Visit note: sealant and adhesive fillers

The customers are sealant makers and contract fillers who want to pack paste in soft foil "sausages" for hand guns. They need a horizontal machine that forms the foil into a sleeve, fills it and clips both ends. We expect to sell 20 a year. Their own fitters will look after it, so wear parts must be easy to reach and drives must be catalogue units.

**Packs**
- 300 and 600 ml, both 49 mm in diameter, up to 1 kg. Changing size must need no change of parts.
- At least 15 a minute at 600 ml and 25 at 300 ml.
- One standing operator picks them up by hand, 650 to 900 mm above the floor.

**What it must accept**
- Paste from a drum press at 6 bar, through a 3 inch ISO 2852 clamp. The stiffest paste needs 64 bar behind it at full flow.
- Heat-sealable foil 0.1 mm thick and 165 mm wide, on 76 mm cores, in rolls up to 300 mm.
- Linked clips 12 x 10 x 5 mm at 14 mm pitch, 4,000 to a reel of 428 x 56 mm. No clip change within two hours at the stated rates.
- 400 V three-phase from a 32 A socket, 7 kW at most, and air at 6 bar.

**Room**
- 2.4 m long, 1.6 m deep and 2.4 m high, with guards shut and controls in their working place.
- At most 1,100 kg. They roll it between lines by hand, then level it.

**Conditions**
Indoor hall, two shifts, paste drips, wiped down with mild cleaner. CE guarding: nobody may reach moving jaws or hot parts, including through the pack outlet.

Price: upper middle of the market. It must look and last like a production machine, without luxury.

Our shop saws, welds, turns, mills, laser-cuts, folds, routs sheet and powder-coats. Regular suppliers do castings, forgings, gears, grinding, heat treatment, springs, extrusions, mouldings and rubber.

## Design

**What one pack costs in time and force**

The large pack sets the piston's speed. At 15 a minute I have 4 s to push out 600 ml, refill and close the ends. The small pack allows 2.4 s.

A bore of 80 mm has 5,027 mm², so 600 ml takes a stroke of 119 mm. At 64 bar the piston needs 32.2 kN. A 100 mm bore would shorten the stroke to 76 mm but need 50 kN. A 70 mm bore would need 156 mm of stroke. I take 80 mm with 140 mm of stroke. Both packs share one diameter, so pack size is only a stroke setting.

**Standing the dosing unit up**

The unit is about 960 mm long. Laid in line with the filling tube, it would replace a 400 mm tower and stretch the machine from 2.15 m to about 2.7 m. It therefore stands upright in a glazed tower at the right end. Foil rises from a bay below the deck, and packs leave at the left.

**Pushing at 64 bar**

An air cylinder at 6 bar would need a 261 mm bore for 32.2 kN, and would meter poorly. I use a 50 x 10 ball screw and a 3 kW servo. The motor's 14.3 Nm through 24 and 96 teeth gives 57 Nm. At 90% efficiency that is 2π x 57.2 / 0.010 x 0.9 = 32.3 kN. At 2,000 rpm the piston moves at 83 mm/s.

An in-line reducer and motor, 400 mm long, would end near 2.29 m. The controls' arm on top of the tower adds 0.15 m, which would break the 2.4 m limit. The motor hangs beside the screw instead, and the gear case ends at 1.94 m.

The thrust closes on itself through the plates and columns, so the deck does not carry it. Each joint along the columns has four M12 screws: 32.2 kN / 4 / 84 mm² = 96 MPa, or 149 at the drive's peak of 50 kN. Preload must exceed that peak, 12.5 kN a screw, or they tire; whether stainless countersunk screws hold it isn't worked out yet.

Paste is switched by a 76 mm plug with an L-shaped passage. Two separate valves could be open together and send 64 bar back to the drum press. With the plug, the tube is shut at 41° and the inlet opens only at 48°. Pressure left on the 27 mm port would load the plug with 3.7 kN, or about 42 Nm at a friction of 0.3. The air actuator gives 60 Nm. A pressure sensor stops the piston at 70 bar, and a 16 bar bursting disc protects the inlet.

**Turning flat foil into a sleeve**

A 49 mm sleeve uses 154 mm of the 165 mm web and leaves an 11 mm lap. The forming shoulder is a flat triangle between two cones. It unrolls flat, so every strand of foil travels the same distance. Hand-bent sheet would vary from machine to machine. An investment casting in 304 with walls of about 3 mm fixes both lips together, and only its face and lips need polishing.

While filling, the sleeve moves at 83 x 5,027 / 1,886 = 221 mm/s. A clamping seal bar would have to stop it or travel with it. A coated glass band runs with the foil instead, under a heated shoe 165 mm long, which gives 0.75 s of heat. The same band pulls the foil. Its 400 W servo and 15:1 reducer give about 18 Nm, while the expected 105 N of grip needs only 3.5 Nm at the wheel. An air slide presses the shoe down with 100 N, and a spring lifts it when air is lost.

On the unwind side, a sprung dancer steers a 3 Nm powder brake. A 300 mm roll at 14 N needs 2.1 Nm.

**Closing both ends in one turn**

Four shears gather the sleeve. Two 32 mm air cylinders pull the pairs apart from 18 to 58 mm, with about 360 N each, and empty the neck. Two clips then close 17 mm apart, and a knife with 290 N behind it cuts between them.

I allow 5 kN a clip. An air cylinder on the arm's 160 mm tail would need 10 x 275 / 160 = 17.2 kN, a 191 mm bore. Separate cylinders would also have to be kept in sequence. Seven cams on one shaft keep the arms in step mechanically. When shut, the punch roller acts on a lever of 143 mm and carries 19.3 kN, so it sits on a 17 mm pin held in both cheeks of a fork. A second 3 kW servo through 20:1 gives about 270 Nm.

Each clip position has its own reel. One reel feeding both would last 80 minutes at 25 packs a minute; two last 160.

**Frame, guards and the falling pack**

The frame is welded 80 x 80 x 5 tube under an 8 mm stainless deck. On an even floor 900 kg puts an average of 225 kg on the four castors. On an uneven one, two diagonal castors may carry nearly everything, 450 kg each, or 550 at the 1,100 kg allowed. Castors for 400 kg would be overloaded, so I take ones rated at 550. Four feet then level the machine.

Packs drop through a slot 84 x 450 mm on to a tray about 770 mm high. A flap could jam on a soft pack, so a light curtain watches the slot. Hood, clipper cover and foil door have safety switches. Opening one removes drive torque, cuts the heater and dumps the air.

**Making twenty a year**

This volume pays for no press tools. Plates, arms and guards are laser-cut, with folds where they need stiffness. Clipper arms are S355 plates welded to turned hubs; their bearing seats are bored after welding, so distortion does not reach the fit. Cams are milled in 16MnCr5 and case-hardened. Metal parts in the paste are 316, apart from the hardened 420 plug. Windows are routed polycarbonate.

Servos, reducers, ball screw, bearings, air units, controls, castors and the support arm's joints are bought.

**Wiring, building and servicing**

Electrical gear sits in the rear of the base, and the air valves in the foil bay, on the other side of the unwind wall. Cables and air tubes rise through membrane entries in the deck; an actuator's air tubes and switch lead share one seat. The moving cover's cable loops beside its hinge.

The frame is fitted with unwind and controls, then with the deck and its walls. The dosing unit is built on a bench and lowered in before the tower is glazed. Former, sealer and clipper follow, then covers, reels, hood and the operator's panel. For service, the tower's right pane unscrews, a rear hatch opens on cams and rollers, and the former comes off without the feed pipe.

**Check against the brief**

- Pack sizes: met; strokes of 60 and 119 mm out of 140, no parts changed.
- Rate: to be tested. Two strokes and two valve turns take 3.3 s at 600 ml and 1.8 s at 300 ml, before acceleration. The stiffest paste may not follow the piston at 6 bar during refill: the inlet pipe's bore is 32 mm, narrower than the filling tube's 42. Its refill time must be calculated from its flow curve, and pipe, ports and plug widened to suit; in this plug, ports over 29 mm would be open together.
- 64 bar: to be tested. At continuous torque 32.3 kN against 32.2 leaves nothing for seal friction, though the drive can peak at 50 kN and pushes for only 1.4 s in 4; its mean torque must be worked out. The thrust bearings are too small: one 7307 of about 39 kN takes the push and lasts (39 / 0.57 / 32.2)³ = 9.6 million turns, or 890 h at 180 a minute. Larger ones are needed, and the ball screw's life must be calculated too.
- Foil, clips and paste inlet: they fit. A 300 mm roll clears the bay floor by 67 mm, the rollers are 190 mm long, the clip ways measure 12.8 x 10.8 x 6 mm, and the ferrule has ISO 2852's 91 mm. Clip changes: met, 160 minutes against 120.
- Clip closing: to be tested, both the 5 kN and the cam torque.
- Supplies: 400 V, 32 A and 6 bar are met. The 7 kW is to be measured: motors and heater alone add up to 6.8 kW, though filling and clipping do not overlap.
- Size: met with the support arm against its stop beside the hood, where the operator's panel works; 2.15 x 1.58 x 2.16 m, of 2.4 x 1.6 x 2.4 allowed, over air tube, guard, paste inlet and controls. The paste inlet ends 979 mm behind the frame's front and the arm 334 mm before it. The panel tilts by no more than 15°, which keeps its far corner within 268 mm of the arm's end however it is turned: 979 + 334 + 268 = 1,581 mm. A tilt of 30° would make it 1,632 mm. Swung aside, the arm reaches out of this room.
- Mass: 900 kg estimated; to be weighed.
- Rolling by hand: to be tested; on an uneven floor two castors may carry all of the 1,100 kg allowed, 550 kg each, which is just what they are rated for if the centre of gravity lies midway. Its place must be calculated, and stronger castors taken if it is off. At 167 mm high, a 150 mm wheel leaves only 17 mm for plate and swivel; whether a supplier has that for 550 kg must be asked, and if not, a 125 mm wheel at the same height leaves 42 mm.
- Pick-up height: met, about 770 mm within 650 to 900. The tray's front edge is its lowest point, and packs would roll off it if it were open, so it is folded up into a lip 25 mm high, half a pack's height. Whether falling packs stay on the tray must be tested.
- Guarding: missed as it stands. The slot in the clipper cover's top, through which the clips run, is at least 58 mm wide, and the moving clip guide comes within about 20 mm of it; it needs a narrow tunnel, and how that follows the clips as the guide swings, and still lets the cover open, has to be worked out. The hood has a switch but no lock, so the heater shoe can be touched while it is still hot; it needs a fixed guard round shoe and band, open only for the sleeve. Its gaps at the sleeve, and its room for the shoe's lift and leads, have to be worked out, and threading foil through it must be tested. A lock would cost a wait of about 0.37 kg x 900 J/kgK / 0.3 W/K x ln(175 / 25) = 2,160 s, for the aluminium shoe to cool from 200 to 50 °C in a hall at 25 °C. At the outlet the open lower shears come within about 90 mm of the curtain, and only a chute screens the open die arm, so stopping time must be measured. A hand at 2 m/s covers 90 mm in 45 ms, and ISO 13855 asks for at least 100 mm, so the curtain must hang lower, under a closed shaft, as far from shears and die arm as the measured time demands; the tray may sink towards 650 mm for it. The model below still lacks the tunnel, the guard round the shoe, the lower curtain with its shaft, and the catalogue gears that service calls for, and can't be released without them.
- Conditions: the outside can be wiped down; wear over two shifts is to be tested.
- Seam: to be tested. The heater can reach 300 °C and the band stands 260 °C, so the controller cuts the heater when its thermocouple reads 240 °C.
- Service by the customer's fitters: partly met. Motors and reducers are catalogue units, but the dosing gears are our own and must be kept as spares, and changing a cam means taking the clipper apart. The piston's O-rings come out only once the head plate with motor, gears and ball screw is off; the screw ends only 13 mm above the cylinder, so a ram split lengthwise and about 40 mm more height under the screw, to free the piston there, are still to be designed. The gears must give way to catalogue ones with the same 24 and 96 teeth, whose strength and fit in the gear case have to be worked out. For the cams I see no cheap cure: can the buyer's fitters accept that job?
- Price: not costed; it must be before release.

design.py (build123d, millimetres) builds the pieces and their assembly, and ends with product, the parts list, where each made piece names the folder of its shop programs. Its other words: bodies: what moves as one, the first standing still; joins: how the copies of a body hold; joints: a tree, each at 0 in the pose drawn; flexible: thin and springy; stops: copies that meet at the end of a range; loops: pins that close a linkage; couples: gears, screws, belts and cables; followers: pushed along until they touch; springs: their two ends; cables: drawn only; order: each copy with the way it comes from, and how far; show: about six seconds of the product at work; bends: pressed aside as the other moves; yearly: how many are made in a year; spec: the ratings, loads, sizes and flows of such a product; drives: what moves each axis; tools: tool points with their payload. Part 1 of 7:

FILE: design.py
"""Horizontal form, fill and clip machine for foil packs of 300 and 600 ml. The product flows towards -X."""
import math
from collections import defaultdict
from contextlib import contextmanager
from itertools import product as combinations

from build123d import *


# Frame
FRAME_L, FRAME_D, FRAME_H = 1500, 920, 975
WING, STEP_Y = 160, 440  # the rear part of the frame reaches further left, under the clipper
TUBE, TUBE_WALL, TUBE_R = 80, 5, 6
LEG_Z, LOW_Z, PAD_T = 170, 175, 20
TOP_Z = FRAME_H - TUBE
CLEAR_H = TOP_Z - LOW_Z - TUBE
LEFT_X, RIGHT_X, WING_X = TUBE / 2, FRAME_L - TUBE / 2, TUBE / 2 - WING
FRONT_Y, MID_Y, REAR_Y = TUBE / 2, STEP_Y + TUBE / 2, FRAME_D - TUBE / 2
MULLION_X = 1130
DECK_T = 8
DECK = FRAME_H + DECK_T
SHEET, PANE = 2, 6
FOOT_Z, CASTOR_X, CASTOR_Y, CASTOR_TRAIL, WHEEL_D = 45, 260, 40, 46, 150
CASTOR_PAD_T = 8
CASTOR_H = LOW_Z - CASTOR_PAD_T
POWER_HOLE, SIGNAL_HOLE, TOWER_HOLE, DOSING_HOLE = (760, 760), (860, 680), (1370, 720), (1230, 720)
SEALER_HOLE, WALL_HOLE, VALVES_AT = (585, 1090), (1350, 850), (1335, 700)
ENTRY_D, ENTRY_SEATS = 60, 19  # sealed cable entries: the hole, and the circle on which eight of the nine seats lie
DOWEL_D, DOWEL_L = 6, 24
PILOT, LEAD_IN = 0.03, 2  # play of a spigot in its H7 seat; length of a seal's lead-in

# Foil door
DOOR_X0, DOOR_X1, DOOR_Z0, DOOR_Z1, DOOR_DEPTH = 88, 1079, 260, 887, 25
DOOR_WINDOW = (168, 340, 1005, 803)
DOOR_PIN, DOOR_HINGE_Z = (1084, -4), (331, 817)
HANDLE_L, HANDLE_H = 200, 45
DOOR_CATCH, COVER_CATCH = (112, 795), (15, 1440)

# Work bay and hood
AXIS_Y, AXIS_Z = 325, 1175
BAY_X0, BAY_X1, BAY_D, BAY_TOP, BAY_WALL = 282, 1085, 630, 1610, 12
HOOD_X0, HOOD_X1, HOOD_OPEN = BAY_X0 + 3, BAY_X1 - 3, 60
HOOD_LINE = [(24, DECK + 3), (2, DECK + 3), (2, 1468), (150, 1612), (605, 1612)]
HOOD_PIVOT, HOOD_LEVER, HOOD_ANCHOR = (612, 1592), (665, 1677), (668, 1335)
HOOD_WINDOW_W, HOOD_LEVER_T = 676, 6

# Tower
TOWER_X, TOWER_TOP, POST, RAIL, SLOT_W, SLOT_DEPTH, SLOT_LIP = 1100, 2011, 80, 40, 6.4, 12, 3
RAIL_X, RAIL_Y = FRAME_L - TOWER_X - 2 * POST, FRAME_D - 2 * POST
PANE_H, PANE_LAP = TOWER_TOP - DECK - 2 * RAIL + 23.6, 11.6

# Pendant
ARM_L, ARM_HEADING, ARM_Z, ARM_TUBE, PENDANT_Z, PENDANT_TURN = 427, -119, 2117, 60, 1594, -10
BOX_X0, BOX_X1, BOX_Y0, BOX_Y1, BOX_H = -216, 198, -71, 45, 309
SCREEN_AT, BUTTON_X, BUTTON_Z, STOP_Z = (-32, -154), 152, (-64, -126, -188), -257
BOX_SCREWS = [(BOX_X0 + 30, BOX_Y1 - 12), (BOX_X1 - 30, BOX_Y1 - 12)]
FACE_SCREWS = [(BOX_X0 + 12 + (BOX_X1 - BOX_X0 - 24) * i / 3, -12 - (BOX_H - 24) * k / 2) for i, k in combinations(range(4), range(3)) if k != 1 or i in (0, 3)]
TILT_Z, TILT = 39, 15
SCREEN_STUDS = list(combinations((-100, 100), (-107, 107)))

# Dosing unit
DOSE_X, DOSE_Y, BORE, STROKE, LEAD = 1300, 480, 80, 140, 10
COLUMN_AT, GUIDE_AT = 100, (90, 45)
BASE_Z, VALVE_Z, MID_Z, MID_T, HEAD_Z, HEAD_T = DECK + 25, AXIS_Z - 55, 1407, 25, 1865, 25
PISTON_Z, PISTON_L, CROSSHEAD_Z, OVERRUN = 1364, 45, 1595, 3
SEAT_DEPTH, PISTON_PILOT, NUT_PILOT, THRUST_PILOT, THRUST_Z, GEAR_HUB, GEAR_UP = 4, 30, 75, 90, HEAD_Z - 38, 23, 32
VALVE_W, VALVE_H, VALVE_FRONT, VALVE_REAR, PLUG_D, PORT_D = 120, 110, 195, 65, 76, 27
INLET_T, INLET_L, FERRULE_L = 20, 370, 44
MODULE, PINION_TEETH, WHEEL_TEETH = 2.5, 24, 96
GEAR_CENTRES = MODULE * (PINION_TEETH + WHEEL_TEETH) / 2
SERVO_SQUARE, SERVO_PCD, SERVO_SPIGOT, SERVO_L = 130, 145, 110, 260  # IEC 130 servo face

# Former and filling tube
FILL_D, FILL_WALL, NOZZLE_X = 48, 3, 100
HEX_X, HEX_T, ROD_Y, YOKE_X = 1060, 15, 140, 897
WEB_W, COLLAR_BORE, COLLAR_D, CREASE_R, LIP_END = 165, 50, 57, 26.5, 170  # the sleeve of 49 has a lap of 11
SHOULDER_L, SHOULDER_WALL, WING_MARGIN, PLATE_DROP = 117, 3, 5, 108
BACK_ANGLE, TRIANGLE, CONE_REACH = 68, 34, (66, 48)  # the flat triangle points at the entry bar, and is as wide as the foil there
SPIGOT_X = DOSE_X - VALVE_W / 2 - 20

# Band sealer
SEAM_Y, SEAM_T, BAND_Y, BAND_W, BAND_T = 430, 12, 316, 20, 0.3
FEED_X, IDLER_X, BAND_Z, BAND_R = 444, 700, 1234, 33
STRIP_X, STRIP_L, STRIP_NOSE, WHEEL_PILOT = 400, 460, 20, 3
WHEEL_RIM, BAND_PLAY, FLAT_AT = 1, 0.4, 5  # the rims guide the band; the shaft's flat lies so far from its axis
SHOE_AT, SHOE_R, HEATER_X, HEATER_LIFT, SHOE_DROP = (636, 1251), 60, 576, 15, 10
SEAM_POST_X = (517, 652)
AIR_PORTS, LEAD_HOLE = [(HEATER_X, 1305), (SHOE_AT[0] - 4, 1292)], (476, 1342)

# Unwind
UNWIND_Y, MANDREL_AT, CORE_D, DISC_D = 434, (483, 403), 76, 330
DANCER_AT, DANCER_SWING = (660, 430), 20
DANCER_LUG, DANCER_ANCHOR, DANCER_SENSOR = (692, 342), (358, 298), (705, 451)
DANCER_HOOKS = 7.2, 9  # from ear and anchor to the spring's coils
DANCER_SPRING_L = math.dist(DANCER_LUG, DANCER_ANCHOR) - sum(DANCER_HOOKS)
DANCER_ROLLERS, FIXED_ROLLERS, BRACKET_ROLLERS = [(714, 353), (819, 355), (914, 386)], [(749, 615), (791, 661)], [(821, 957), (829, 887)]
GROMMET_AT = (200, 840)
ROLLER_L, AXLE_L, CLAMP_AT, ENTRY_AT = 190, 200, (922, 1065), (962, 1040)
BRACKET_SCREWS, BRACKET_REACH = (811, 847), (45, 38)

# Clipper: arm outlines are about the pivot, with the jaws closed
CLIP_X, PIVOT_Y, CAM_REACH, SPRING_REACH = 48, 600, 160, 205
LIGHT_R, LIGHT_CAM_T, HEAVY_R, HEAVY_CAM_T = 16, 10, 23.5, 16  # rollers and cams; the heavy ones close the clips
THROAT = PIVOT_Y - AXIS_Y
CAM_Y = PIVOT_Y + CAM_REACH
TAIL_OPEN, SHEAR_SWING, DIE_SWING, PUNCH_SWING = 21, 10, 25, 33
SHEAR_RISE, DIE_RISE, PUNCH_RISE = (15, 70), (75, 160), (75, 180)  # camshaft degrees; the fall mirrors the rise
SPREAD, KNIFE_STROKE, CLIPPER_RATIO, FEED_RATIO = 40, 25, 20, 15
SIDE_X0, SIDE_X1, SIDE_T, SIDE_H = -120, 181, 20, 172
LEVER_T, LEVER_PITCH, SPREAD_LEVER_X, FIXED_LEVER_X = 12, 13, -87, 136
LINK_X, DIE_ARM_X, PUNCH_ARM_X, HOLDER_ARM_X = -54, 26, 42, 88
DIE_ARM_T, HUB_D, FORK_GAP, FORK_T, PAWL_BAR_AT = 15, 50, 22, 10, (-10, 155)
HEAVY_HUB_D, DIE_PAD_T, HOOK_GAP = 60, 20, 1.5  # hubs of die and punch arm; pad under the dies; from an arm to its spring's middle
SHEAR_HOLES, GUIDE_HOLES = [(-205, 26), (-133, 26)], [(-246, 62), (-231, 62)]
TIE_AT, NEEDLE_SEAT, CAMSHAFT_SEAT = (285, 150), 36.96, 71.97  # the seats are 37 R7 and 72 P7
PIVOT_D, NEEDLE_BORE, PIVOT_X, GALLERY_L = 29.99, 30.03, SIDE_X0 - SIDE_T + 0.2, 140  # 30 h6 under needles at 30 F8
REDUCER_PILOT, SIDE_DOWELS, DIE_DOWELS = 65, (20, 210), (-8, 8)
KNIFE_T, KNIFE_BACK, KNIFE_GUIDE = 1.5, -21.95, (59, -32)

# Clips: U-shaped, of 2.5 x 5 wire, linked foot to foot. Shut to 8.5 high, their eye is 3.5 x 7, which the gathered foil fills
CLIP_W, CLIP_H, CLIP_PITCH, CLIP_SHUT, NECK = 12, 10, 14, 8.5, 7
TRACK_R, TRACK_W, TRACK_BEND, TRACK_ENTRY, TRACK_END = 308, CLIP_H + 0.8, 24, 4, 27  # angles above the throat
BEND_AT = TRACK_ENTRY + math.degrees(math.asin(TRACK_BEND / (TRACK_R - TRACK_BEND)))
ENTRY_R = math.sqrt((TRACK_R - TRACK_BEND) ** 2 - TRACK_BEND ** 2)
BEND_L = ENTRY_R - THROAT + TRACK_BEND * math.radians(90 + BEND_AT - TRACK_ENTRY)
CATCH_AT, FEED_AT = (BEND_AT + math.degrees((clips * CLIP_PITCH + CLIP_W / 2 + play - BEND_L) / TRACK_R) for clips, play in ((3, 1), (7, 0)))  # each pawl stands behind a clip
CATCH_L, FEED_L, FEED_STROKE, FINGER_X = 42.5, 68, CLIP_PITCH + 4, 22

# Clipper cover, outlet guard, rear housing and reels
COVER_X0, COVER_X1, COVER_D, COVER_Z0, COVER_Z1, COVER_BAR_Z = -162, 267, 630, 995, 1490, 1385
COVER_PIN, COVER_OPEN, COVER_HINGE_Z = (-195, 636), 80, (1378, 1050)
GUARD_X, GUARD_Y0, GUARD_Y1, GUARD_Z0, GUARD_Z1 = -492, 35, 435, 1000, 1305
DEFLECTOR_SCREWS = [(310, 1119), (310, 1103), (228, 1053), (228, 1037)]
DROP_X0, DROP_X1, DROP_W, CHEEK_H, CURTAIN_W, CURTAIN_H = -455, -5, 84, 64, 24, 15  # the slot through which the packs fall
CURTAIN_SCREWS, CURTAIN_LEAD, COVER_SWITCH = (DROP_X0 + 30, DROP_X1 - 30), (-144, 420), (246, 1290)
HATCH, HATCH_SCREWS = (-110, 1040, 215, 1480), list(combinations((-123, 228), (1060, 1260, 1460)))
POST_FOOT_T = 8
VENT_PITCH, VENT_W = 21, 10
HOUSING_Y0, HOUSING_Y1, HOUSING_TOP = 640, 960, 1610
REEL_AT, REEL_D, REEL_W, REEL_LEAN = (47, 330, 1907), 428, 56, 8

UP, DOWN, LEFT, RIGHT, FRONT, BACK = (0, 0, 1), (0, 0, -1), (-1, 0, 0), (1, 0, 0), (0, -1, 0), (0, 1, 0)
PITCH = {3: 0.5, 4: 0.7, 5: 0.8, 6: 1, 8: 1.25, 10: 1.5, 12: 1.75, 20: 2.5}
CLEARANCE = {3: 3.4, 4: 4.5, 5: 5.5, 6: 6.6, 8: 9, 10: 11, 12: 13.5}
TAP_DRILL = {8: 6.8, 12: 10.2}


# ---------------------------------------------------------------- sketch shapes

def polar(r, degrees, centre=(0, 0)):
    return centre[0] + r * math.cos(math.radians(degrees)), centre[1] + r * math.sin(math.radians(degrees))


def polygon(points):
    """A face through corners (x, y) or (x, y, radius)."""
    ends = []
    for before, corner, after in zip([points[-1], *points], points, [*points[1:], points[0]]):
        at, radius = Vector(*corner[:2]), corner[2] if len(corner) > 2 else 0
        a, b = (Vector(*before[:2]) - at).normalized(), (Vector(*after[:2]) - at).normalized()
        half = math.radians(a.get_angle(b)) / 2
        run = radius / math.tan(half)
        ends.append([at + a * run, at + (a + b).normalized() * (radius / math.sin(half) - radius), at + b * run] if radius else [at])
    edges = []
    for here, following in zip(ends, [*ends[1:], ends[0]]):
        if len(here) == 3:
            edges.append(Edge.make_three_point_arc(*here))
        if (here[-1] - following[0]).length > 1e-6:
            edges.append(Edge.make_line(here[-1], following[0]))
    return Face(Wire(edges))


def outline(*points, mode=Mode.ADD):
    add(polygon(points), mode=mode)


def rect(x0, y0, x1, y1, r=0, mode=Mode.ADD):
    outline((x0, y0, r), (x1, y0, r), (x1, y1, r), (x0, y1, r), mode=mode)


def square(side, r=0, mode=Mode.ADD):
    rect(-side / 2, -side / 2, side / 2, side / 2, r, mode)


def disc(d, *centres, mode=Mode.ADD):
    with Locations(*(centres or [(0, 0)])):
        Circle(d / 2, mode=mode)


def wrap(*circles, mode=Mode.ADD):
    """The outline of a string drawn anticlockwise round circles (x, y, r)."""
    pairs = list(zip(circles, [*circles[1:], circles[0]]))
    normals = [math.degrees(math.atan2(b[1] - a[1], b[0] - a[0]) - math.acos((a[2] - b[2]) / math.dist(a[:2], b[:2]))) for a, b in pairs]
    edges = []
    for (a, b), arrive, leave in zip(pairs, [normals[-1], *normals], normals):
        sweep = (leave - arrive) % 360
        edges.append(Edge.make_three_point_arc(*(polar(a[2], arrive + sweep * k / 2, a) for k in range(3))))
        edges.append(Edge.make_line(polar(a[2], leave, a), polar(b[2], leave, b)))
    add(Face(Wire(edges)), mode=mode)


def sector(r0, r1, start, end, centre=(0, 0), mode=Mode.ADD):
    inner, outer = ([polar(r, a, centre) for a in (start, (start + end) / 2, end)] for r in (r0, r1))
    add(Face(Wire([Edge.make_three_point_arc(*outer), Edge.make_line(outer[2], inner[2]), Edge.make_three_point_arc(*inner[::-1]), Edge.make_line(inner[0], outer[0])])), mode=mode)


def arc_slot(r, width, start, end, centre=(0, 0), mode=Mode.ADD):
    sector(r - width / 2, r + width / 2, start, end, centre, mode)
    disc(width, polar(r, start, centre), polar(r, end, centre), mode=mode)


def vents(columns, top, rows, length, mode=Mode.ADD):
    with Locations(*((x, top - k * VENT_PITCH) for x in columns for k in range(rows))):
        SlotOverall(length, VENT_W, mode=mode)


def inset(line, by):
    """The polyline moved to its right."""
    points = [Vector(*p[:2]) for p in line]
    sides = [(b - a).normalized().cross(Vector(UP)) for a, b in zip(points, points[1:])]
    moved = [p + (a + b) * (by / (1 + a.dot(b))) for p, a, b in zip(points, [sides[0], *sides], [*sides, sides[-1]])]
    return [(p.X, p.Y) for p in moved]


def folded(line, t=SHEET, r=None):
    """The section of a folded sheet that lies to the right of the polyline."""
    r, other = r or t, inset(line, t)
    turns = [(b[0] - a[0]) * (c[1] - b[1]) - (b[1] - a[1]) * (c[0] - b[0]) for a, b, c in zip(line, line[1:], line[2:])]
    near = [line[0], *((*p, r + t * (turn < 0)) for p, turn in zip(line[1:], turns)), line[-1]]
    far = [other[0], *((*p, r + t * (turn > 0)) for p, turn in zip(other[1:], turns)), other[-1]]
    outline(*near, *far[::-1])


def flange(a, b, out, up, height, t=SHEET, angle=90, wider=(0, 0)):
    """An edge flange on the sheet's edge a-b, which lies on the inside of the bend; height is its straight leg, which may be wider at each end."""
    plane = Plane(a, x_dir=out, z_dir=Vector(out).cross(Vector(up)))
    inner, outer = ([polar(r, angle * k / 2 - 90, (0, t)) for k in range(3)] for r in (t, 2 * t))
    tips = [polar(height, angle, p[2]) for p in (inner, outer)]
    rim = Wire([Edge.make_three_point_arc(*inner), Edge.make_line(inner[2], tips[0]), Edge.make_line(*tips), Edge.make_line(tips[1], outer[2]), Edge.make_three_point_arc(*outer[::-1]), Edge.make_line(outer[0], inner[0])])
    span = Vector(b) - Vector(a)
    add(Solid.extrude(plane * Face(rim), span))
    if any(wider):
        leg = plane * polygon([inner[2], *tips, outer[2]])
        add(Solid.extrude(Pos(span.normalized() * -wider[0]) * leg, span.normalized() * (span.length + sum(wider))))


def pan(x0, y0, x1, y1, depth):
    """Four edge flanges behind a face that lies between z = -SHEET and 0."""
    corners = [(x0 + 2 * SHEET, y0 + 2 * SHEET), (x1 - 2 * SHEET, y0 + 2 * SHEET), (x1 - 2 * SHEET, y1 - 2 * SHEET), (x0 + 2 * SHEET, y1 - 2 * SHEET)]
    extrude(polygon(corners), SHEET, dir=DOWN)
    for a, b, out in zip(corners, [*corners[1:], corners[0]], (FRONT, RIGHT, BACK, LEFT)):
        run = (Vector(*b) - Vector(*a)).normalized()
        flange(Vector(*a, -SHEET) + run, Vector(*b, -SHEET) - run, out, DOWN, depth - 2 * SHEET, wider=(2.8, 2.8))


def stepped(outside, inside=(), z=0, edge=0.5, grooves=()):
    """Half the section of a turned piece, from steps (diameter, length) along Z; its outer edges are chamfered. Grooves are (z, width, root diameter)."""
    def stairs(steps):
        points, at = [], z
        for d, length in steps:
            points += [(d / 2, at), (d / 2, at + length)]
            at += length
        return points
    total = sum(length for _, length in outside)
    corners = [Vector(*p) for p in stairs(outside) + stairs(inside if isinstance(inside, list) else [(inside or 0, total)])[::-1]]
    points = []
    for before, at, after in zip([corners[-1], *corners], corners, [*corners[1:], corners[0]]):
        a, b = before - at, after - at
        size = min(edge, a.length * 0.4, b.length * 0.4) if at.X > 0 and b.cross(a).Z > 0 else 0
        points += [at + a.normalized() * size, at + b.normalized() * size] if size else [at]
    face = polygon([(p.X, p.Y) for p in points])
    for at, width, root in grooves:
        face = face.cut(polygon([(root / 2, at), (root, at), (root, at + width), (root / 2, at + width)])).face()
    return Plane.XZ * face


def box_tube(length, start=0, end=0, side=TUBE, wall=TUBE_WALL, r=TUBE_R):
    """Square tube along Z; its ends are mitred about Y through the axis."""
    with BuildPart() as tube:
        with BuildSketch(Plane.XY.offset(-side)):
            RectangleRounded(side, side, r)
            RectangleRounded(side - 2 * wall, side - 2 * wall, r - wall, mode=Mode.SUBTRACT)
        extrude(amount=length + 2 * side)
        for z, mitre, keep in ((0, start, Keep.TOP), (length, end, Keep.BOTTOM)):
            split(bisect_by=Plane((0, 0, z), z_dir=(-math.tan(math.radians(mitre)), 0, 1)), keep=keep)
    return tube.part


def bolt_circle(pcd, count=4, start=45, centre=(0, 0)):
    return [polar(pcd / 2, start + 360 * k / count, centre) for k in range(count)]


def corners(x, y=None):
    return [(a * x, b * (y or x)) for a, b in ((1, 1), (-1, 1), (-1, -1), (1, -1))]


# ---------------------------------------------------------------- holes, keyways and teeth

FIXINGS, MACHINING = defaultdict(list), {}


class Machining:
    """The cuts that follow on a piece's blank."""

    def __init__(self, builder, name):
        self.name, self.blank, self.holes, self.keyways, self.keyseats, self.gear = name, builder.part, [], [], [], None
        self.lead_ins, self.beads = [], []
        MACHINING[name] = self

    @staticmethod
    def cutter(hole):
        r, depth, thread = hole["d"] / 2, hole["depth"], hole.get("tap", 0) / 2
        mouth = [(hole["sink"] / 2, -0.2), (hole["sink"] / 2, 0), (r, hole["sink"] / 2 - r)] if "sink" in hole else [(thread or r, -0.2)]
        step = [(thread, hole["tap_depth"]), (r, hole["tap_depth"])] if thread and hole["tap_depth"] < depth else []
        r = thread if thread and not step else r
        rim = [(0, -0.2), *mouth, *step, (r, depth), (0, depth + (0.6 * r if hole.get("point") else 0))]
        return along(hole["at"], hole["way"]) * Solid.revolve(Plane.XZ * polygon(rim), 360, Axis.Z)

    def hole(self, d, depth, *places, way=DOWN, fit=False, through=True):
        """Drilled holes; a fit is reamed or bored to H7."""
        new = [{"at": Vector(at), "way": Vector(way), "d": d, "depth": depth, "fit": fit, "through": through} for at in places]
        self.holes += new
        add([self.cutter(hole) for hole in new], mode=Mode.SUBTRACT)

    def lead_in(self, d, at, way):
        """A chamfer of 30 degrees at a bore's mouth, for the seal that enters there."""
        self.lead_ins.append({"d": d, "at": Vector(at), "way": Vector(way)})
        slope = math.tan(math.radians(30))
        add(Solid.make_cone(d / 2 + LEAD_IN * slope, d / 2 - slope, LEAD_IN + 1, Plane(at, z_dir=way)), mode=Mode.SUBTRACT)

    def bead(self, d, width, z):
        """A half-round groove in the top face."""
        self.beads.append((d, width))
        add(Solid.make_torus(d / 2, width / 2, Plane.XY.offset(z)), mode=Mode.SUBTRACT)

    def walls(self, at, way, r):
        """Where a screw of radius r enters and leaves the blank's metal, measured from its head."""
        plane, rays = Plane(at, z_dir=way), []
        for x, y in bolt_circle(2 * r, start=40):
            start = plane.from_local_coords((x, y, 0))
            hits = sorted({round((point - start).dot(way), 3) for point, _ in self.blank.find_intersection_points(Axis(start, way))})
            rays.append([(max(a, 0), b) for a, b in zip(hits[::2], hits[1::2]) if b > 0.01])
        return [ray for ray in rays if ray]

    def fixing_holes(self):
        """The clearance, countersunk and tapped holes of every screw that holds this piece."""
        new = []
        for screw in FIXINGS[self.name]:
            at, way, d, length = screw["at"], screw["way"], screw["d"], screw["length"]
            rays = self.walls(at, way, 0.48 * d)
            if not rays or min(ray[0][0] for ray in rays) > length:
                continue
            enter = min(ray[0][0] for ray in rays)
            hole = {"at": at + way * enter, "way": way, "through": True}
            if screw["tapped"]:
                pitch, wall = screw["pitch"], max(ray[0][1] for ray in rays) - enter
                thread = math.ceil(length - enter + 1.5 * pitch)
                depth = math.ceil(thread + 2 * pitch)
                hole.update(d=TAP_DRILL.get(d, d - pitch) if pitch == PITCH.get(d) else d - pitch, tap=d, pitch=pitch, tap_depth=thread, depth=depth, point=True, through=False)
                if depth + 0.3 * d + 1 > wall:
                    hole.update(tap_depth=wall + 0.2, depth=wall + 0.2, point=False, through=True)
            else:
                hole.update(d=CLEARANCE[d], depth=max(b for ray in rays for a, b in ray if a < length) - enter + 0.2)
                if screw["sunk"] and enter < 0.01:
                    hole["sink"] = head_d("Countersunk screw", d) + 0.2
            new.append(hole)
        new.sort(key=lambda hole: -hole["depth"])
        new = [hole for k, hole in enumerate(new) if not any(self.same(hole, other) for other in new[:k])]
        self.holes += new
        if new:
            add([self.cutter(hole) for hole in new], mode=Mode.SUBTRACT)

    @staticmethod
    def same(a, b):
        gap, alike = a["at"] - b["at"], a["way"].dot(b["way"])
        return (alike if "sink" in a and "sink" in b else abs(alike)) > 0.999 and gap.cross(a["way"]).length < 0.01 and gap.length < (a["depth"] if a["through"] else 0.01)

    def keyway(self, width, reach):
        """DIN 6885 hub keyway towards +X, right through."""
        box = self.blank.bounding_box()
        self.keyways.append((width, reach))
        add(Solid.make_box(reach, width, box.size.Z + 2, Plane((0, -width / 2, box.min.Z - 1))), mode=Mode.SUBTRACT)

    def keyseat(self, width, floor, z0, z1):
        """DIN 6885 shaft keyseat towards +X."""
        self.keyseats.append((width, floor, z0, z1))
        slot = polygon([(y, z, width / 2) for y, z in ((-width / 2, z0), (width / 2, z0), (width / 2, z1), (-width / 2, z1))])
        add(Solid.extrude(Plane.YZ.offset(floor) * slot, (width, 0, 0)), mode=Mode.SUBTRACT)

    def teeth(self, count, backlash=0.1):
        """Involute teeth of 20 degrees, one of them on +X."""
        self.gear, box = (count, backlash), self.blank.bounding_box()
        pitch_r = MODULE * count / 2
        base_r, root_r, tip_r = pitch_r * math.cos(math.radians(20)), pitch_r - 1.25 * MODULE, pitch_r + MODULE + 0.3

        def half(r):
            involute = [math.tan(a) - a for a in (math.radians(20), math.acos(min(base_r / r, 1)))]
            return math.degrees((math.pi * MODULE / 2 - backlash) / (2 * pitch_r) + involute[0] - involute[1])
        radii, edges = [root_r, pitch_r - 0.2 * MODULE, tip_r], []
        for k in range(count):
            middle, following = 360 * k / count, 360 * (k + 1) / count
            rise, fall = [polar(r, middle - half(r)) for r in radii], [polar(r, middle + half(r)) for r in radii[::-1]]
            edges += [Edge.make_three_point_arc(*rise), Edge.make_line(rise[2], fall[0]), Edge.make_three_point_arc(*fall), Edge.make_line(fall[2], polar(root_r, following - half(root_r)))]
        add(Solid.extrude(Plane.XY.offset(box.min.Z - 1) * Face(Wire(edges)), (0, 0, box.size.Z + 2)), mode=Mode.INTERSECT)


def thread(d, start, end, male=True, pitch=None):
    return {"male": male, "d": d, "pitch": pitch or PITCH[d], "from": list(start), "to": list(end)}


def threads(name):
    """The tapped holes of a bought unit."""
    holes = MACHINING[name].holes if name in MACHINING else []
    return [thread(h["tap"], h["at"], h["at"] + h["way"] * h["tap_depth"], False, h["pitch"]) for h in holes if "tap" in h]


# ---------------------------------------------------------------- standard parts

NORMS = {"Cap screw": "ISO4762", "Button screw": "ISO7380", "Countersunk screw": "ISO10642", "Set screw": "ISO4026"}
CAP, BUTTON, SUNK, SET = NORMS
NUTS = {"Nut": ("ISO4032", {4: (7, 3.2), 5: (8, 4.7), 6: (10, 5.2), 10: (16, 8.4)}), "Thin nut": ("ISO4035", {10: (16, 5), 12: (18, 6)}), "Locking nut": ("ISO7040", {6: (10, 5.2, 1.8), 8: (13, 6.8, 2.4)})}
CLINCH_NUTS = {4: (5.4, 7.9, 2), 6: (8.7, 11, 4)}
SHOULDER_THREADS = {8: (6, 9), 10: (8, 12), 12: (10, 14)}
BEARINGS = {"6901": (12, 24, 6, 15.8), "6001": (12, 28, 8, 17.1), "6201": (12, 32, 10, 18.4), "6005": (25, 47, 12, 32), "6207": (35, 72, 17, 49), "7307": (35, 80, 21, 52)}


def head_d(kind, d):
    return {CAP: {3: 5.5, 4: 7, 5: 8.5, 6: 10, 8: 13, 10: 16, 12: 18}.get(d), BUTTON: {3: 5.7, 4: 7.6, 5: 9.5, 6: 10.5, 8: 14, 12: 21}.get(d), SUNK: 2.24 * d, SET: d}[kind]


def make_screw(kind, d, length):
    r, head = d / 2, head_d(kind, d) / 2
    top = {CAP: d, BUTTON: 0.55 * d, SUNK: 0, SET: 0}[kind]
    crown = {CAP: [(r, 0), (head, 0), (head, 0.9 * d), (head - 0.1 * d, d)], BUTTON: [(r, 0), (head, 0), (head, 0.08 * d), (0.8 * head, 0.33 * d), (0.42 * head, top)], SUNK: [(r, r - head), (head, 0)], SET: [(r, 0)]}[kind]
    with BuildPart() as part:
        revolve(Plane.XZ * polygon([(0, -length), (r - 0.5, -length), (r, 0.5 - length), *crown, (0, top)]), Axis.Z)
        with BuildSketch(Plane.XY.offset(top)):
            RegularPolygon({CAP: 0.46, SET: 0.28}.get(kind, 0.35) * d, 6)
        extrude(amount=-0.4 * d, mode=Mode.SUBTRACT)
    return part.part


def make_nut(d, flats, height, collar=0):
    with BuildPart() as part:
        with BuildSketch():
            RegularPolygon(flats / 2, 6, major_radius=False)
            Circle(d / 2, mode=Mode.SUBTRACT)
        extrude(amount=height)
        if collar:
            revolve(stepped([(flats - 0.8, collar)], d, z=height, edge=0), Axis.Z)
    return part.part


def make_ring(inside, outside, width):
    with BuildPart() as part:
        revolve(stepped([(outside, width)], inside, edge=0), Axis.Z)
    return part.part


def make_clinch_nut(d, shank, body, height):
    with BuildPart() as part:
        revolve(stepped([(shank, 0.9), (body, height)], d, z=-0.9, edge=0), Axis.Z)
    return part.part


def make_grommet(hole, t, bore):
    with BuildPart() as part:
        revolve(stepped([(hole + 3, 2), (hole, t), (hole + 3, 2)], bore, z=-2), Axis.Z)
    return part.part


def make_cable_entry(t):
    """A rubber plate with nine seats."""
    with BuildPart() as part:
        revolve(stepped([(ENTRY_D + 3, 2), (ENTRY_D, t), (ENTRY_D + 3, 6)], z=-2), Axis.Z)
        with BuildSketch(Plane.XY.offset(-2)):
            disc(7.2, *(entry_seat(seat) for seat in range(9)))
            disc(10.2, entry_seat(4))
        extrude(amount=t + 8, mode=Mode.SUBTRACT)
    return part.part


def entry_seat(seat, centre=(0, 0)):
    """Seat 0 is the middle, 1 to 8 lie round it."""
    return polar(ENTRY_SEATS * (seat > 0), 45 * seat, centre)


def make_dowel(d, length):
    with BuildPart() as part:
        revolve(stepped([(d, length)]), Axis.Z)
    return part.part


def make_o_ring(bore, cord):
    with BuildPart() as part:
        Torus((bore + cord) / 2, cord / 2)
    return part.part


def make_key(width, height, length):
    with BuildPart() as part:
        with BuildSketch(Plane.YZ):
            rect(-width / 2, 0, width / 2, length, width / 2)
        extrude(amount=height)
    return part.part


def make_shoulder_screw(d, length, size, stud):
    with BuildPart() as part:
        revolve(stepped([(size, stud), (d - 0.04, length), (1.5 * d + 1, 0.7 * d)], z=-length - stud), Axis.Z)
        with BuildSketch(Plane.XY.offset(0.7 * d)):
            RegularPolygon(0.3 * d, 6)
        extrude(amount=-0.4 * d, mode=Mode.SUBTRACT)
    return part.part


# ---------------------------------------------------------------- placing and fastening

PLACES, STANDARD, BODIES, JOINS, ORDER = defaultdict(list), {}, {"frame": []}, [], []
JOINTS, STOPS, COUPLES, FOLLOWERS, LOOPS, SPRINGS = [], [], [], [], [], []
now = {"body": "frame", "pose": Location(), "steps": ORDER}


def along(at, way, x=None):
    """The piece's Z along way, its X along x."""
    return Location(Plane(at, x_dir=x, z_dir=way) if x else Plane(at, z_dir=way))


def on_yz(x, y=0, z=0):
    return along((x, y, z), RIGHT, BACK)


def on_xz(y, x=0, z=0):
    return along((x, y, z), FRONT, RIGHT)


def swung(at, axis, angle):
    return Pos(*at) * Location((0, 0, 0), axis, angle) * Pos(*(-v for v in at))


def point(at, place=None):
    return [round(v, 3) for v in ((place or now["pose"]) * Pos(*at)).position]


def direction(way, place=None):
    place = place or now["pose"]
    return [round(v, 6) for v in (place * Pos(*way)).position - place.position]


def at_x(x, points):
    return [(x, y, z) for y, z in points]


def at_y(y, points):
    return [(x, y, z) for x, z in points]


def at_z(z, points):
    return [(x, y, z) for x, y in points]


def grid(*lists):
    return list(combinations(*lists))


@contextmanager
def within(pose=None, body=None):
    """What follows is placed in this frame, and on this body."""
    before = dict(now)
    now.update(pose=now["pose"] * (pose or Location()), body=body or now["body"])
    yield
    now.update(pose=before["pose"], body=before["body"])


@contextmanager
def group(name, way=UP, travel=400, **how):
    """What follows is built aside, and then put in as one."""
    before, now["steps"] = now["steps"], []
    yield
    before.append({"group": name, "steps": now["steps"]})
    now["steps"] = before
    step(["@" + name], way, travel, **how)


def step(names, way, travel, path=None, **how):
    moves = {"path": [direction(move) for move in path]} if path else {"from": direction(way), "travel": travel}
    now["steps"].append({"put": names, **({} if "in_place" in how or not now["steps"] else moves), **how})


def copy_of(name, place, body=None):
    PLACES[name].append(now["pose"] * place)
    BODIES.setdefault(body or now["body"], []).append(copy := f"{name}-{len(PLACES[name])}")
    return copy


def put(name, place=Location(), way=UP, travel=120, body=None, **how):
    step([copy := copy_of(name, place, body)], way, travel, **how)
    return copy


def put_unit(parts, place, way=UP, travel=120, **how):
    """The parts (name, body) of one bought unit go in together."""
    step(names := [copy_of(name, place, body) for name, body in parts], way, travel, **how)
    return names


def standard(name, bought, maker, *sizes, finish="stainless steel", **more):
    STANDARD[name] = {"bought": bought, "finish": finish, **more}, (maker, *sizes)
    return name


def join(how, first, *others):
    JOINS.extend([first, other, how] for other in others)


def prepare(copy, at, way, d, length, tapped, sunk=False, pitch=None):
    """Notes the hole that a screw needs in this copy's piece."""
    name, _, number = copy.rpartition("-")
    local = PLACES[name][int(number) - 1].inverse() * now["pose"]
    FIXINGS[name].append({"at": Vector(*point(at, local)), "way": Vector(*direction(way, local)), "d": d, "length": length, "tapped": tapped, "sunk": sunk, "pitch": pitch or PITCH[d]})


def nut_of(d, kind="Nut", pitch=""):
    norm, sizes = NUTS[kind]
    return standard(f"{kind} M{d}", f"{norm} M{d}{pitch}", make_nut, d, *sizes[d])


def clinch_nut(d, at, way, sheet):
    join("press", sheet, put(standard(f"Clinch nut M{d}", f"CLINCH M{d}", make_clinch_nut, d, *CLINCH_NUTS[d]), along(at, way), way, 10))


def grommet(hole, t, bore, place, plate, way):
    name = standard(f"Grommet {hole}", f"rubber grommet for a {hole} hole in {t} plate, bore {bore}", make_grommet, hole, t, bore, finish="black rubber", grams=hole // 5)
    join("snap", plate, put(name, place, way, 20))


def cable_entry(name, t, place, plate, way):
    entry = standard(f"{name} entry", f"membrane cable entry IP65 for a {ENTRY_D} hole in {t} plate, 8 x 3 to 7 and 1 x 5 to 10", make_cable_entry, t, finish="black rubber", grams=45)
    join("snap", plate, put(entry, place, way, 20))


def dowels(places, way, into, travel=DOWEL_L + 2):
    """Pressed into the copy into; each stands on its place and points along way, from where it comes."""
    name = standard("Dowel", f"ISO2338 {DOWEL_D}x{DOWEL_L}", make_dowel, DOWEL_D, DOWEL_L, finish="steel")
    join("press", into, *(put(name, along(at, way), way, travel) for at in places))


def screws(kind, d, length, places, way, *stack, nut=None, body=None, then=()):
    """Screws through the stack, into its last copy or into nuts so far under the head; then is their further way out."""
    sunk_in = 8 * (kind == SET)
    name, out = standard(f"{kind} M{d}x{length}", f"{NORMS[kind]} M{d}x{length}", make_screw, kind, d, length), -Vector(way)
    for at, copy in combinations(places, stack):
        prepare(copy, Vector(at) + out * sunk_in, way, d, length + sunk_in, copy == stack[-1] and not nut, kind == SUNK)
    step(heads := [copy_of(name, along(at, out), body) for at in places], out, length + 2, then and [out * (length + 2), *then])
    if nut:
        step([copy_of(nut_of(d), along(Vector(at) - out * nut, way), body) for at in places], way, length - nut + 2)
    return heads


def stud_nuts(d, length, places, way, sheet, travel=8):
    """Nuts on the studs that a bought part puts through a sheet."""
    for at in places:
        prepare(sheet, at, way, d, length, False)
    step([copy_of(nut_of(d), along(Vector(at) + Vector(way) * SHEET, way)) for at in places], way, travel)


def end_screw(d, length, at, way, shaft, washer_d, t=3, special=None):
    """A screw, set in threadlocker, and a wide washer on the end face of a shaft; special is a piece that takes the plain screw's place."""
    name = standard(f"Washer {d}x{washer_d}", f"{'hardened ' * (t > 3)}washer {CLEARANCE[d]} x {washer_d} x {t}", make_ring, CLEARANCE[d], washer_d, t, grams=round(washer_d ** 2 * t / 180, 1))
    put(name, along(at, -Vector(way)), -Vector(way), 10)
    head = Vector(at) - Vector(way) * t
    if special:
        prepare(shaft, head, way, d, length, True)
        put(special, along(head, -Vector(way)), -Vector(way), length + 2)
    else:
        screws(BUTTON, d, length, [head], way, shaft)


def shoulder_screw(d, length, at, way, into=None, body=None, nut=None):
    """Set in threadlocker in the copy into, or held by a nut (kind, so far under the head)."""
    size, stud = SHOULDER_THREADS[d]
    name = standard(f"Shoulder screw {d}x{length}", f"shoulder screw ISO 7379 {d} x {length}", make_shoulder_screw, d, length, size, stud, grams=round(d * d * (length + 25) / 160), threads=[thread(size, (0, 0, -length), (0, 0, -length - stud))])
    if into:
        prepare(into, at, way, size, length + stud, True)
    screw = put(name, along(at, -Vector(way)), -Vector(way), length + stud + 2, body)
    if nut:
        put(nut_of(size, nut[0]), along(Vector(at) + Vector(way) * nut[1], way), way, stud + 2, body)
    return screw


def bearing(code, at, way, inner, outer, travel=30):
    """A ball bearing that stands on at and comes from way; its rings belong to the bodies inner and outer."""
    bore, outside, width, race = BEARINGS[code]
    bought, more = (f"BEARING {code}", {}) if bore < 30 else (f"ball bearing {code} {bore} x {outside} x {width}", {"grams": outside * 2})
    rings = [standard(f"Bearing {code} {ring} ring", bought, make_ring, *sizes, width, finish="steel", **more) for ring, sizes in (("inner", (bore, race)), ("outer", (race + 0.2, outside)))]
    return put_unit(zip(rings, (inner, outer)), along(at, way), way, travel)


def o_ring(bore, cord, at, way, travel=30, **how):
    return put(standard(f"O-ring {bore}x{cord}", f"ORING {bore}x{cord}", make_o_ring, bore, cord, finish="black rubber", material="rubber FKM"), along(at, way), way, travel, **how)


def key(width, height, length, place, way):
    return put(standard(f"Key {width}x{length}", f"parallel key DIN 6885 A {width} x {height} x {length}, 42CrMo4", make_key, width, height, length, finish="steel", grams=round(width * height * length / 130)), place, way, 15)


def sensor(at, way, into, face, side=-1, name="Proximity switch"):
    """A threaded switch, locked by a nut on the carrier's near (-1) or far (1) face, which lies so far along it."""
    at, way = Vector(at), Vector(way)
    prepare(into, at - way * 10, way, 12, 45, True, pitch=1)
    put(name, along(at, -way), -way, 40)
    put(nut_of(12, "Thin nut", "x1"), along(at + way * face, way * side), way * side, face + 16 if side < 0 else 36 - face)


def joint(name, kind, on, at, axis, span=None, stops=(), **more):
    JOINTS.append({"name": name, "type": kind, "on": on, "moves": name, "at": point(at), "axis": direction(axis), **({"range": list(span)} if span else {}), **more})
    STOPS.extend({"joint": name, "at": end, "between": list(pair)} for end, pair in zip(span or (), stops))


def fit_spring(name, start, end, start_body, end_body, way=RIGHT, travel=120):
    copy = put(name, along(start, Vector(end) - Vector(start)), way, travel)
    SPRINGS.append({"copy": copy, "from": [start_body, point(start)], "to": [end_body, point(end)]})


def copies(name, piece):
    return [place * piece for place in PLACES[name]]


def make_proximity_switch():
    # The thread's tip is 35 from the origin
    with BuildPart() as part:
        revolve(stepped([(12, 35), (10, 15)], z=-35), Axis.Z)
    return part.part


def make_bow_handle():
    with BuildPart() as part:
        with BuildLine(Plane.XZ):
            FilletPolyline((-HANDLE_L / 2, 0), (-HANDLE_L / 2, HANDLE_H), (HANDLE_L / 2, HANDLE_H), (HANDLE_L / 2, 0), radius=22)
        with BuildSketch():
            disc(14, (-HANDLE_L / 2, 0))
        sweep()
        Machining(part, "Bow handle").fixing_holes()
    return part.part


def make_catch_magnet():
    with BuildPart() as part:
        revolve(stepped([(16, 20)]), Axis.Z)
        Machining(part, "Catch magnet").fixing_holes()
    return part.part


def make_striker():
    # Magnetic stainless steel
    with BuildPart() as part:
        with BuildSketch():
            rect(-13, -15, 13, 15, 2)
        extrude(amount=2.5)
    return part.part


def handle(at, out, length_way, sheet):
    grip = put("Bow handle", along(at, out, length_way), out, 20)
    screws(CAP, 6, 16, [Vector(at) - Vector(out) * SHEET + Vector(length_way) * side * HANDLE_L / 2 for side in (-1, 1)], out, sheet, grip)


# ---------------------------------------------------------------- frame


def make_leg():
    with BuildPart() as part:
        add(box_tube(TOP_Z - LEG_Z - PAD_T))
    return part.part


def make_mullion():
    with BuildPart() as part:
        add(box_tube(CLEAR_H))
        Machining(part, "Mullion").fixing_holes()
    return part.part


def make_front_top_rail():
    with BuildPart() as part:
        add(box_tube(RIGHT_X - LEFT_X, -45, 45))
        Machining(part, "Front top rail").fixing_holes()
    return part.part


def make_right_top_rail():
    with BuildPart() as part:
        add(box_tube(REAR_Y - FRONT_Y, -45, 45))
        Machining(part, "Right top rail").fixing_holes()
    return part.part


def make_rear_top_rail():
    with BuildPart() as part:
        add(box_tube(RIGHT_X - WING_X, -45, 45))
        Machining(part, "Rear top rail").fixing_holes()
    return part.part


def make_wing_top_rail():
    with BuildPart() as part:
        add(box_tube(REAR_Y - MID_Y, -45, 45))
        Machining(part, "Wing top rail").fixing_holes()
    return part.part


def make_middle_top_rail():
    with BuildPart() as part:
        add(box_tube(FRAME_L - TUBE - WING_X, -45))
        Machining(part, "Middle top rail").fixing_holes()
    return part.part


def make_left_top_rail():
    with BuildPart() as part:
        add(box_tube(STEP_Y - FRONT_Y, 0, 45))
        Machining(part, "Left top rail").fixing_holes()
    return part.part


def make_deck_bearer():
    # Under the clipper and its drive
    with BuildPart() as part:
        add(box_tube(REAR_Y - MID_Y - TUBE))
    return part.part


def make_front_low_rail():
    with BuildPart() as part:
        add(box_tube(FRAME_L - 2 * TUBE))
        Machining(part, "Front low rail").fixing_holes()
    return part.part


def make_middle_low_rail():
    with BuildPart() as part:
        add(box_tube(RIGHT_X - WING_X - TUBE))
        Machining(part, "Middle low rail").fixing_holes()
    return part.part


def make_rear_low_rail():
    with BuildPart() as part:
        add(box_tube(RIGHT_X - WING_X - TUBE))
        Machining(part, "Rear low rail").fixing_holes()
    return part.part


def make_right_low_rail():
    with BuildPart() as part:
        add(box_tube(FRAME_D - 2 * TUBE))
        Machining(part, "Right low rail").fixing_holes()
    return part.part


def make_left_low_rail():
    with BuildPart() as part:
        add(box_tube(STEP_Y - TUBE))
        Machining(part, "Left low rail").fixing_holes()
    return part.part


def make_wing_low_rail():
    with BuildPart() as part:
        add(box_tube(REAR_Y - MID_Y - TUBE))
        Machining(part, "Wing low rail").fixing_holes()
    return part.part


def make_foot_plate():
    with BuildPart() as part:
        with BuildSketch():
            square(TUBE, TUBE_R)
        extrude(amount=PAD_T)
        Machining(part, "Foot plate").fixing_holes()
    return part.part


def make_castor_pad():
    with BuildPart() as part:
        with BuildSketch():
            rect(-92, -52, 92, 52, 6)
        extrude(amount=CASTOR_PAD_T)
        Machining(part, "Castor pad").fixing_holes()
    return part.part


def make_bay_floor():
    with BuildPart() as part:
        with BuildSketch():
            rect(TUBE, TUBE, FRAME_L - TUBE, STEP_Y, 4)
        extrude(amount=3)
    return part.part


def make_cabinet_floor():
    with BuildPart() as part:
        with BuildSketch():
            rect(TUBE - WING, STEP_Y + TUBE, FRAME_L - TUBE, FRAME_D - TUBE, 4)
        extrude(amount=3)
    return part.part


def make_partition():
    # Parts the foil bay, with the air valves, from the electrical cabinet
    with BuildPart() as part:
        with BuildSketch():
            outline((-110, 0), (-38, 0), (-38, 5), (-8, 5), (-8, CLEAR_H - 5), (-38, CLEAR_H - 5), (-38, CLEAR_H), (-110, CLEAR_H))
        extrude(amount=3)
    return part.part


def make_door_stop():
    # Carries the door's safety switch and catch
    with BuildPart() as part:
        with BuildSketch():
            outline((0, 0), (50, 0, 6), (50, 95, 6), (0, 95))
        extrude(amount=6)
        Machining(part, "Door stop").fixing_holes()
    return part.part


def make_levelling_foot():
    with BuildPart() as part:
        revolve(Plane.XZ * polygon([(0, 0), (65, 0), (65, 14, 3), (36, 17), (33, 32, 8), (21, 36), (19, 52, 4), (10, 54), (10, 200), (0, 200)]), Axis.Z)
    return part.part


def make_castor_plate():
    with BuildPart() as part:
        with BuildSketch():
            rect(-68, -52, 68, 52, 10)
        extrude(amount=-4)
        revolve(stepped([(50, 2), (24, 5), (70, 3)], z=-14), Axis.Z)
        Machining(part, "Castor plate").fixing_holes()
    return part.part

def make_castor_fork():
    # The wheel trails towards +X, under the lock pedal
    with BuildPart() as part:
        with BuildSketch(Plane.XZ):
            outline((-46, -7.2), (70, -7.2), (132, -42), (150, -38), (151, -43), (130, -50), (62, -52, 8), (62, WHEEL_D / 2 - CASTOR_H - 18, 15), (26, WHEEL_D / 2 - CASTOR_H - 18, 15), (-38, -58, 70))
        extrude(amount=28, both=True)
        with BuildSketch(Plane.XZ):
            outline((-50, -11.8), (69, -11.8), (130, -46), (130, -130), (-50, -130))
        extrude(amount=25, both=True, mode=Mode.SUBTRACT)
        with BuildSketch():
            disc(24.4)
        extrude(amount=-20, mode=Mode.SUBTRACT)
        with BuildSketch(Plane.XZ):
            disc(12, (CASTOR_TRAIL, WHEEL_D / 2 - CASTOR_H))
        extrude(amount=30, both=True)
        for side in (28, -33):
            with BuildSketch(Plane.XZ.offset(side).shift_origin((CASTOR_TRAIL, -side, WHEEL_D / 2 - CASTOR_H))):
                RegularPolygon(11, 6)
            extrude(amount=5)
        with BuildSketch(Plane.XZ):
            disc(16, (102, -19))
        extrude(amount=18, both=True)
    return part.part


def make_castor_wheel():
    with BuildPart() as part:
        revolve(Plane.XZ * polygon([(6.1, -24.8), (18, -24.8), (20, -12, 3), (58, -12, 3), (61, -24), (WHEEL_D / 2, -24, 8), (WHEEL_D / 2, 24, 8), (61, 24), (58, 12, 3), (20, 12, 3), (18, 24.8), (6.1, 24.8)]), Axis.Z)
    return part.part


LEGS = [(LEFT_X, FRONT_Y), (RIGHT_X, FRONT_Y), (RIGHT_X, REAR_Y), (WING_X, REAR_Y), (WING_X, MID_Y)]
CASTORS = [(CASTOR_X, CASTOR_Y, 180), (FRAME_L - CASTOR_X, CASTOR_Y, -90), (FRAME_L - CASTOR_X, FRAME_D - CASTOR_Y, 180), (CASTOR_X - WING, FRAME_D - CASTOR_Y, 0)]
LOW, HIGH = LOW_Z + TUBE / 2, TOP_Z + TUBE / 2

# The frame is MAG welded in a jig and then powder coated.
low_front = put("Front low rail", along((TUBE, FRONT_Y, LOW), RIGHT, FRONT))
bay_floor = put("Bay floor", Pos(0, 0, LOW_Z + 8))
low_mid = put("Middle low rail", along((TUBE - WING, MID_Y, LOW), RIGHT, FRONT))
cabinet_floor = put("Cabinet floor", Pos(0, 0, LOW_Z + 8))
low_rear = put("Rear low rail", along((TUBE - WING, REAR_Y, LOW), RIGHT, FRONT))
low_right = put("Right low rail", along((RIGHT_X, TUBE, LOW), BACK, RIGHT))
low_left = put("Left low rail", along((LEFT_X, TUBE, LOW), BACK, RIGHT))
low_wing = put("Wing low rail", along((WING_X, STEP_Y + TUBE, LOW), BACK, RIGHT))
join("weld", bay_floor, low_front, low_mid)
join("weld", cabinet_floor, low_mid, low_rear)
join("weld", low_mid, low_right, low_left)
legs, foot_plates = [], []
for (x, y), rails in zip(LEGS, ((low_front, low_left), (low_front, low_right), (low_right, low_rear), (low_rear, low_wing), (low_wing, low_mid))):
    legs.append(put("Leg", Pos(x, y, LEG_Z + PAD_T)))
    foot_plates.append(put("Foot plate", Pos(x, y, LEG_Z), DOWN, 30))
    join("weld", legs[-1], foot_plates[-1], *rails)
mullions = [put("Mullion", Pos(x, y, LOW_Z + TUBE)) for x, y in ((MULLION_X, FRONT_Y), (LEFT_X, MID_Y), (MULLION_X, MID_Y))]
join("weld", low_front, mullions[0])
join("weld", low_mid, *mullions[1:])
join("weld", low_right, put("Partition", on_xz(STEP_Y + 3, FRAME_L, LOW_Z + TUBE)))
top_front = put("Front top rail", along((LEFT_X, FRONT_Y, HIGH), RIGHT, FRONT))
top_right = put("Right top rail", along((RIGHT_X, FRONT_Y, HIGH), BACK, RIGHT))
top_rear = put("Rear top rail", along((RIGHT_X, REAR_Y, HIGH), LEFT, BACK))
top_wing = put("Wing top rail", along((WING_X, REAR_Y, HIGH), FRONT, LEFT))
top_mid = put("Middle top rail", along((WING_X, MID_Y, HIGH), RIGHT, FRONT))
top_left = put("Left top rail", along((LEFT_X, STEP_Y, HIGH), FRONT, LEFT))
join("weld", top_front, legs[0], legs[1], mullions[0], top_right, top_left)
join("weld", top_rear, legs[2], legs[3], top_right, top_wing)
join("weld", top_mid, legs[4], *mullions[1:], top_wing, top_right, top_left)
for x in (200, 500):
    join("weld", put("Deck bearer", along((x, STEP_Y + TUBE, HIGH), BACK, RIGHT)), top_mid, top_rear)
door_stop = put("Door stop", on_xz(DOOR_DEPTH + 6, TUBE, 775), RIGHT, 30)
join("weld", door_stop, legs[0])
pads = [put("Castor pad", Pos(x, y, CASTOR_H), DOWN, 30) for x, y, _ in CASTORS]
join("weld", low_front, *pads[:2])
join("weld", low_rear, *pads[2:])
for (x, y), plate in zip(LEGS[:4], foot_plates):
    prepare(plate, (x, y, LEG_Z), UP, 20, 45, True)
    put("Levelling foot", Pos(x, y, FOOT_Z), DOWN, 80)
for number, ((x, y, trail), pad) in enumerate(zip(CASTORS, pads), 1):
    fork = Pos(x, y, CASTOR_H) * Rot(0, 0, trail)
    axle = fork * on_xz(0, CASTOR_TRAIL, WHEEL_D / 2 - CASTOR_H)
    step(castor := [copy_of("Castor plate", Pos(x, y, CASTOR_H)), copy_of("Castor fork", fork), copy_of("Castor wheel", axle)], DOWN, 30)
    screws(BUTTON, 8, 12, [(x + a, y + b, CASTOR_H - 4) for a, b in corners(52, 40)], UP, castor[0], pad)
sensor((TUBE + 32, DOOR_DEPTH + 15, 840), FRONT, door_stop, 9)
screws(BUTTON, 5, 12, at_y(DOOR_DEPTH + 6, [DOOR_CATCH]), FRONT, door_stop, put("Catch magnet", on_xz(DOOR_DEPTH, *DOOR_CATCH), FRONT, 20))

# ---------------------------------------------------------------- infill panels


def infill(width):
    """A panel that stands on its lower flange; its face is at z = 0."""
    with BuildSketch(Plane.YZ.offset(-width / 2)) as section:
        folded([(0, -32), (0, 0), (CLEAR_H, 0), (CLEAR_H, -32)])
    extrude(section.sketch, width)


def make_front_panel():
    with BuildPart() as part:
        infill(FRAME_L - MULLION_X - 1.5 * TUBE - 6)
        Machining(part, "Front panel").fixing_holes()
    return part.part


def make_left_panel():
    with BuildPart() as part:
        infill(STEP_Y - TUBE - 6)
        Machining(part, "Left panel").fixing_holes()
    return part.part


def make_step_panel():
    with BuildPart() as part:
        infill(WING - TUBE - 6)
        Machining(part, "Step panel").fixing_holes()
    return part.part


def make_wing_panel():
    with BuildPart() as part:
        infill(REAR_Y - MID_Y - TUBE - 6)
        Machining(part, "Wing panel").fixing_holes()
    return part.part


def make_right_panel():
    # With the holes for isolator, mains plug, air unit and air inlet
    with BuildPart() as part:
        infill(FRAME_D - 2 * TUBE - 6)
        with BuildSketch():
            disc(12, ISOLATOR_AT)
            disc(50, PLUG_AT)
            disc(25.4, AIR_AT)
        extrude(amount=-SHEET, mode=Mode.SUBTRACT)
        Machining(part, "Right panel").fixing_holes()
    return part.part


def make_rear_cover():
    # Closes the electrical cabinet
    with BuildPart() as part:
        with BuildSketch():
            rect(-405, 200, 405, 950, 5)
            vents((-80, 80), 820, 6, 120, mode=Mode.SUBTRACT)
            vents((-80, 80), 430, 6, 120, mode=Mode.SUBTRACT)
        extrude(amount=SHEET)
        Machining(part, "Rear cover").fixing_holes()
    return part.part


def make_isolator_handle():
    with BuildPart() as part:
        with BuildSketch():
            square(66, 5)
        extrude(amount=8)
        with BuildSketch(Plane.XY.offset(8)):
            rect(-8, -26, 8, 26, 4)
        extrude(amount=22)
        with BuildSketch():
            disc(10)
        extrude(amount=-SHEET)
        Machining(part, "Isolator handle").fixing_holes()
    return part.part


def make_main_isolator():
    with BuildPart() as part:
        with BuildSketch(Plane.XY.offset(-SHEET)):
            rect(-30, -35, 30, 35, 3)
        extrude(amount=-62)
        Machining(part, "Main isolator").fixing_holes()
    return part.part
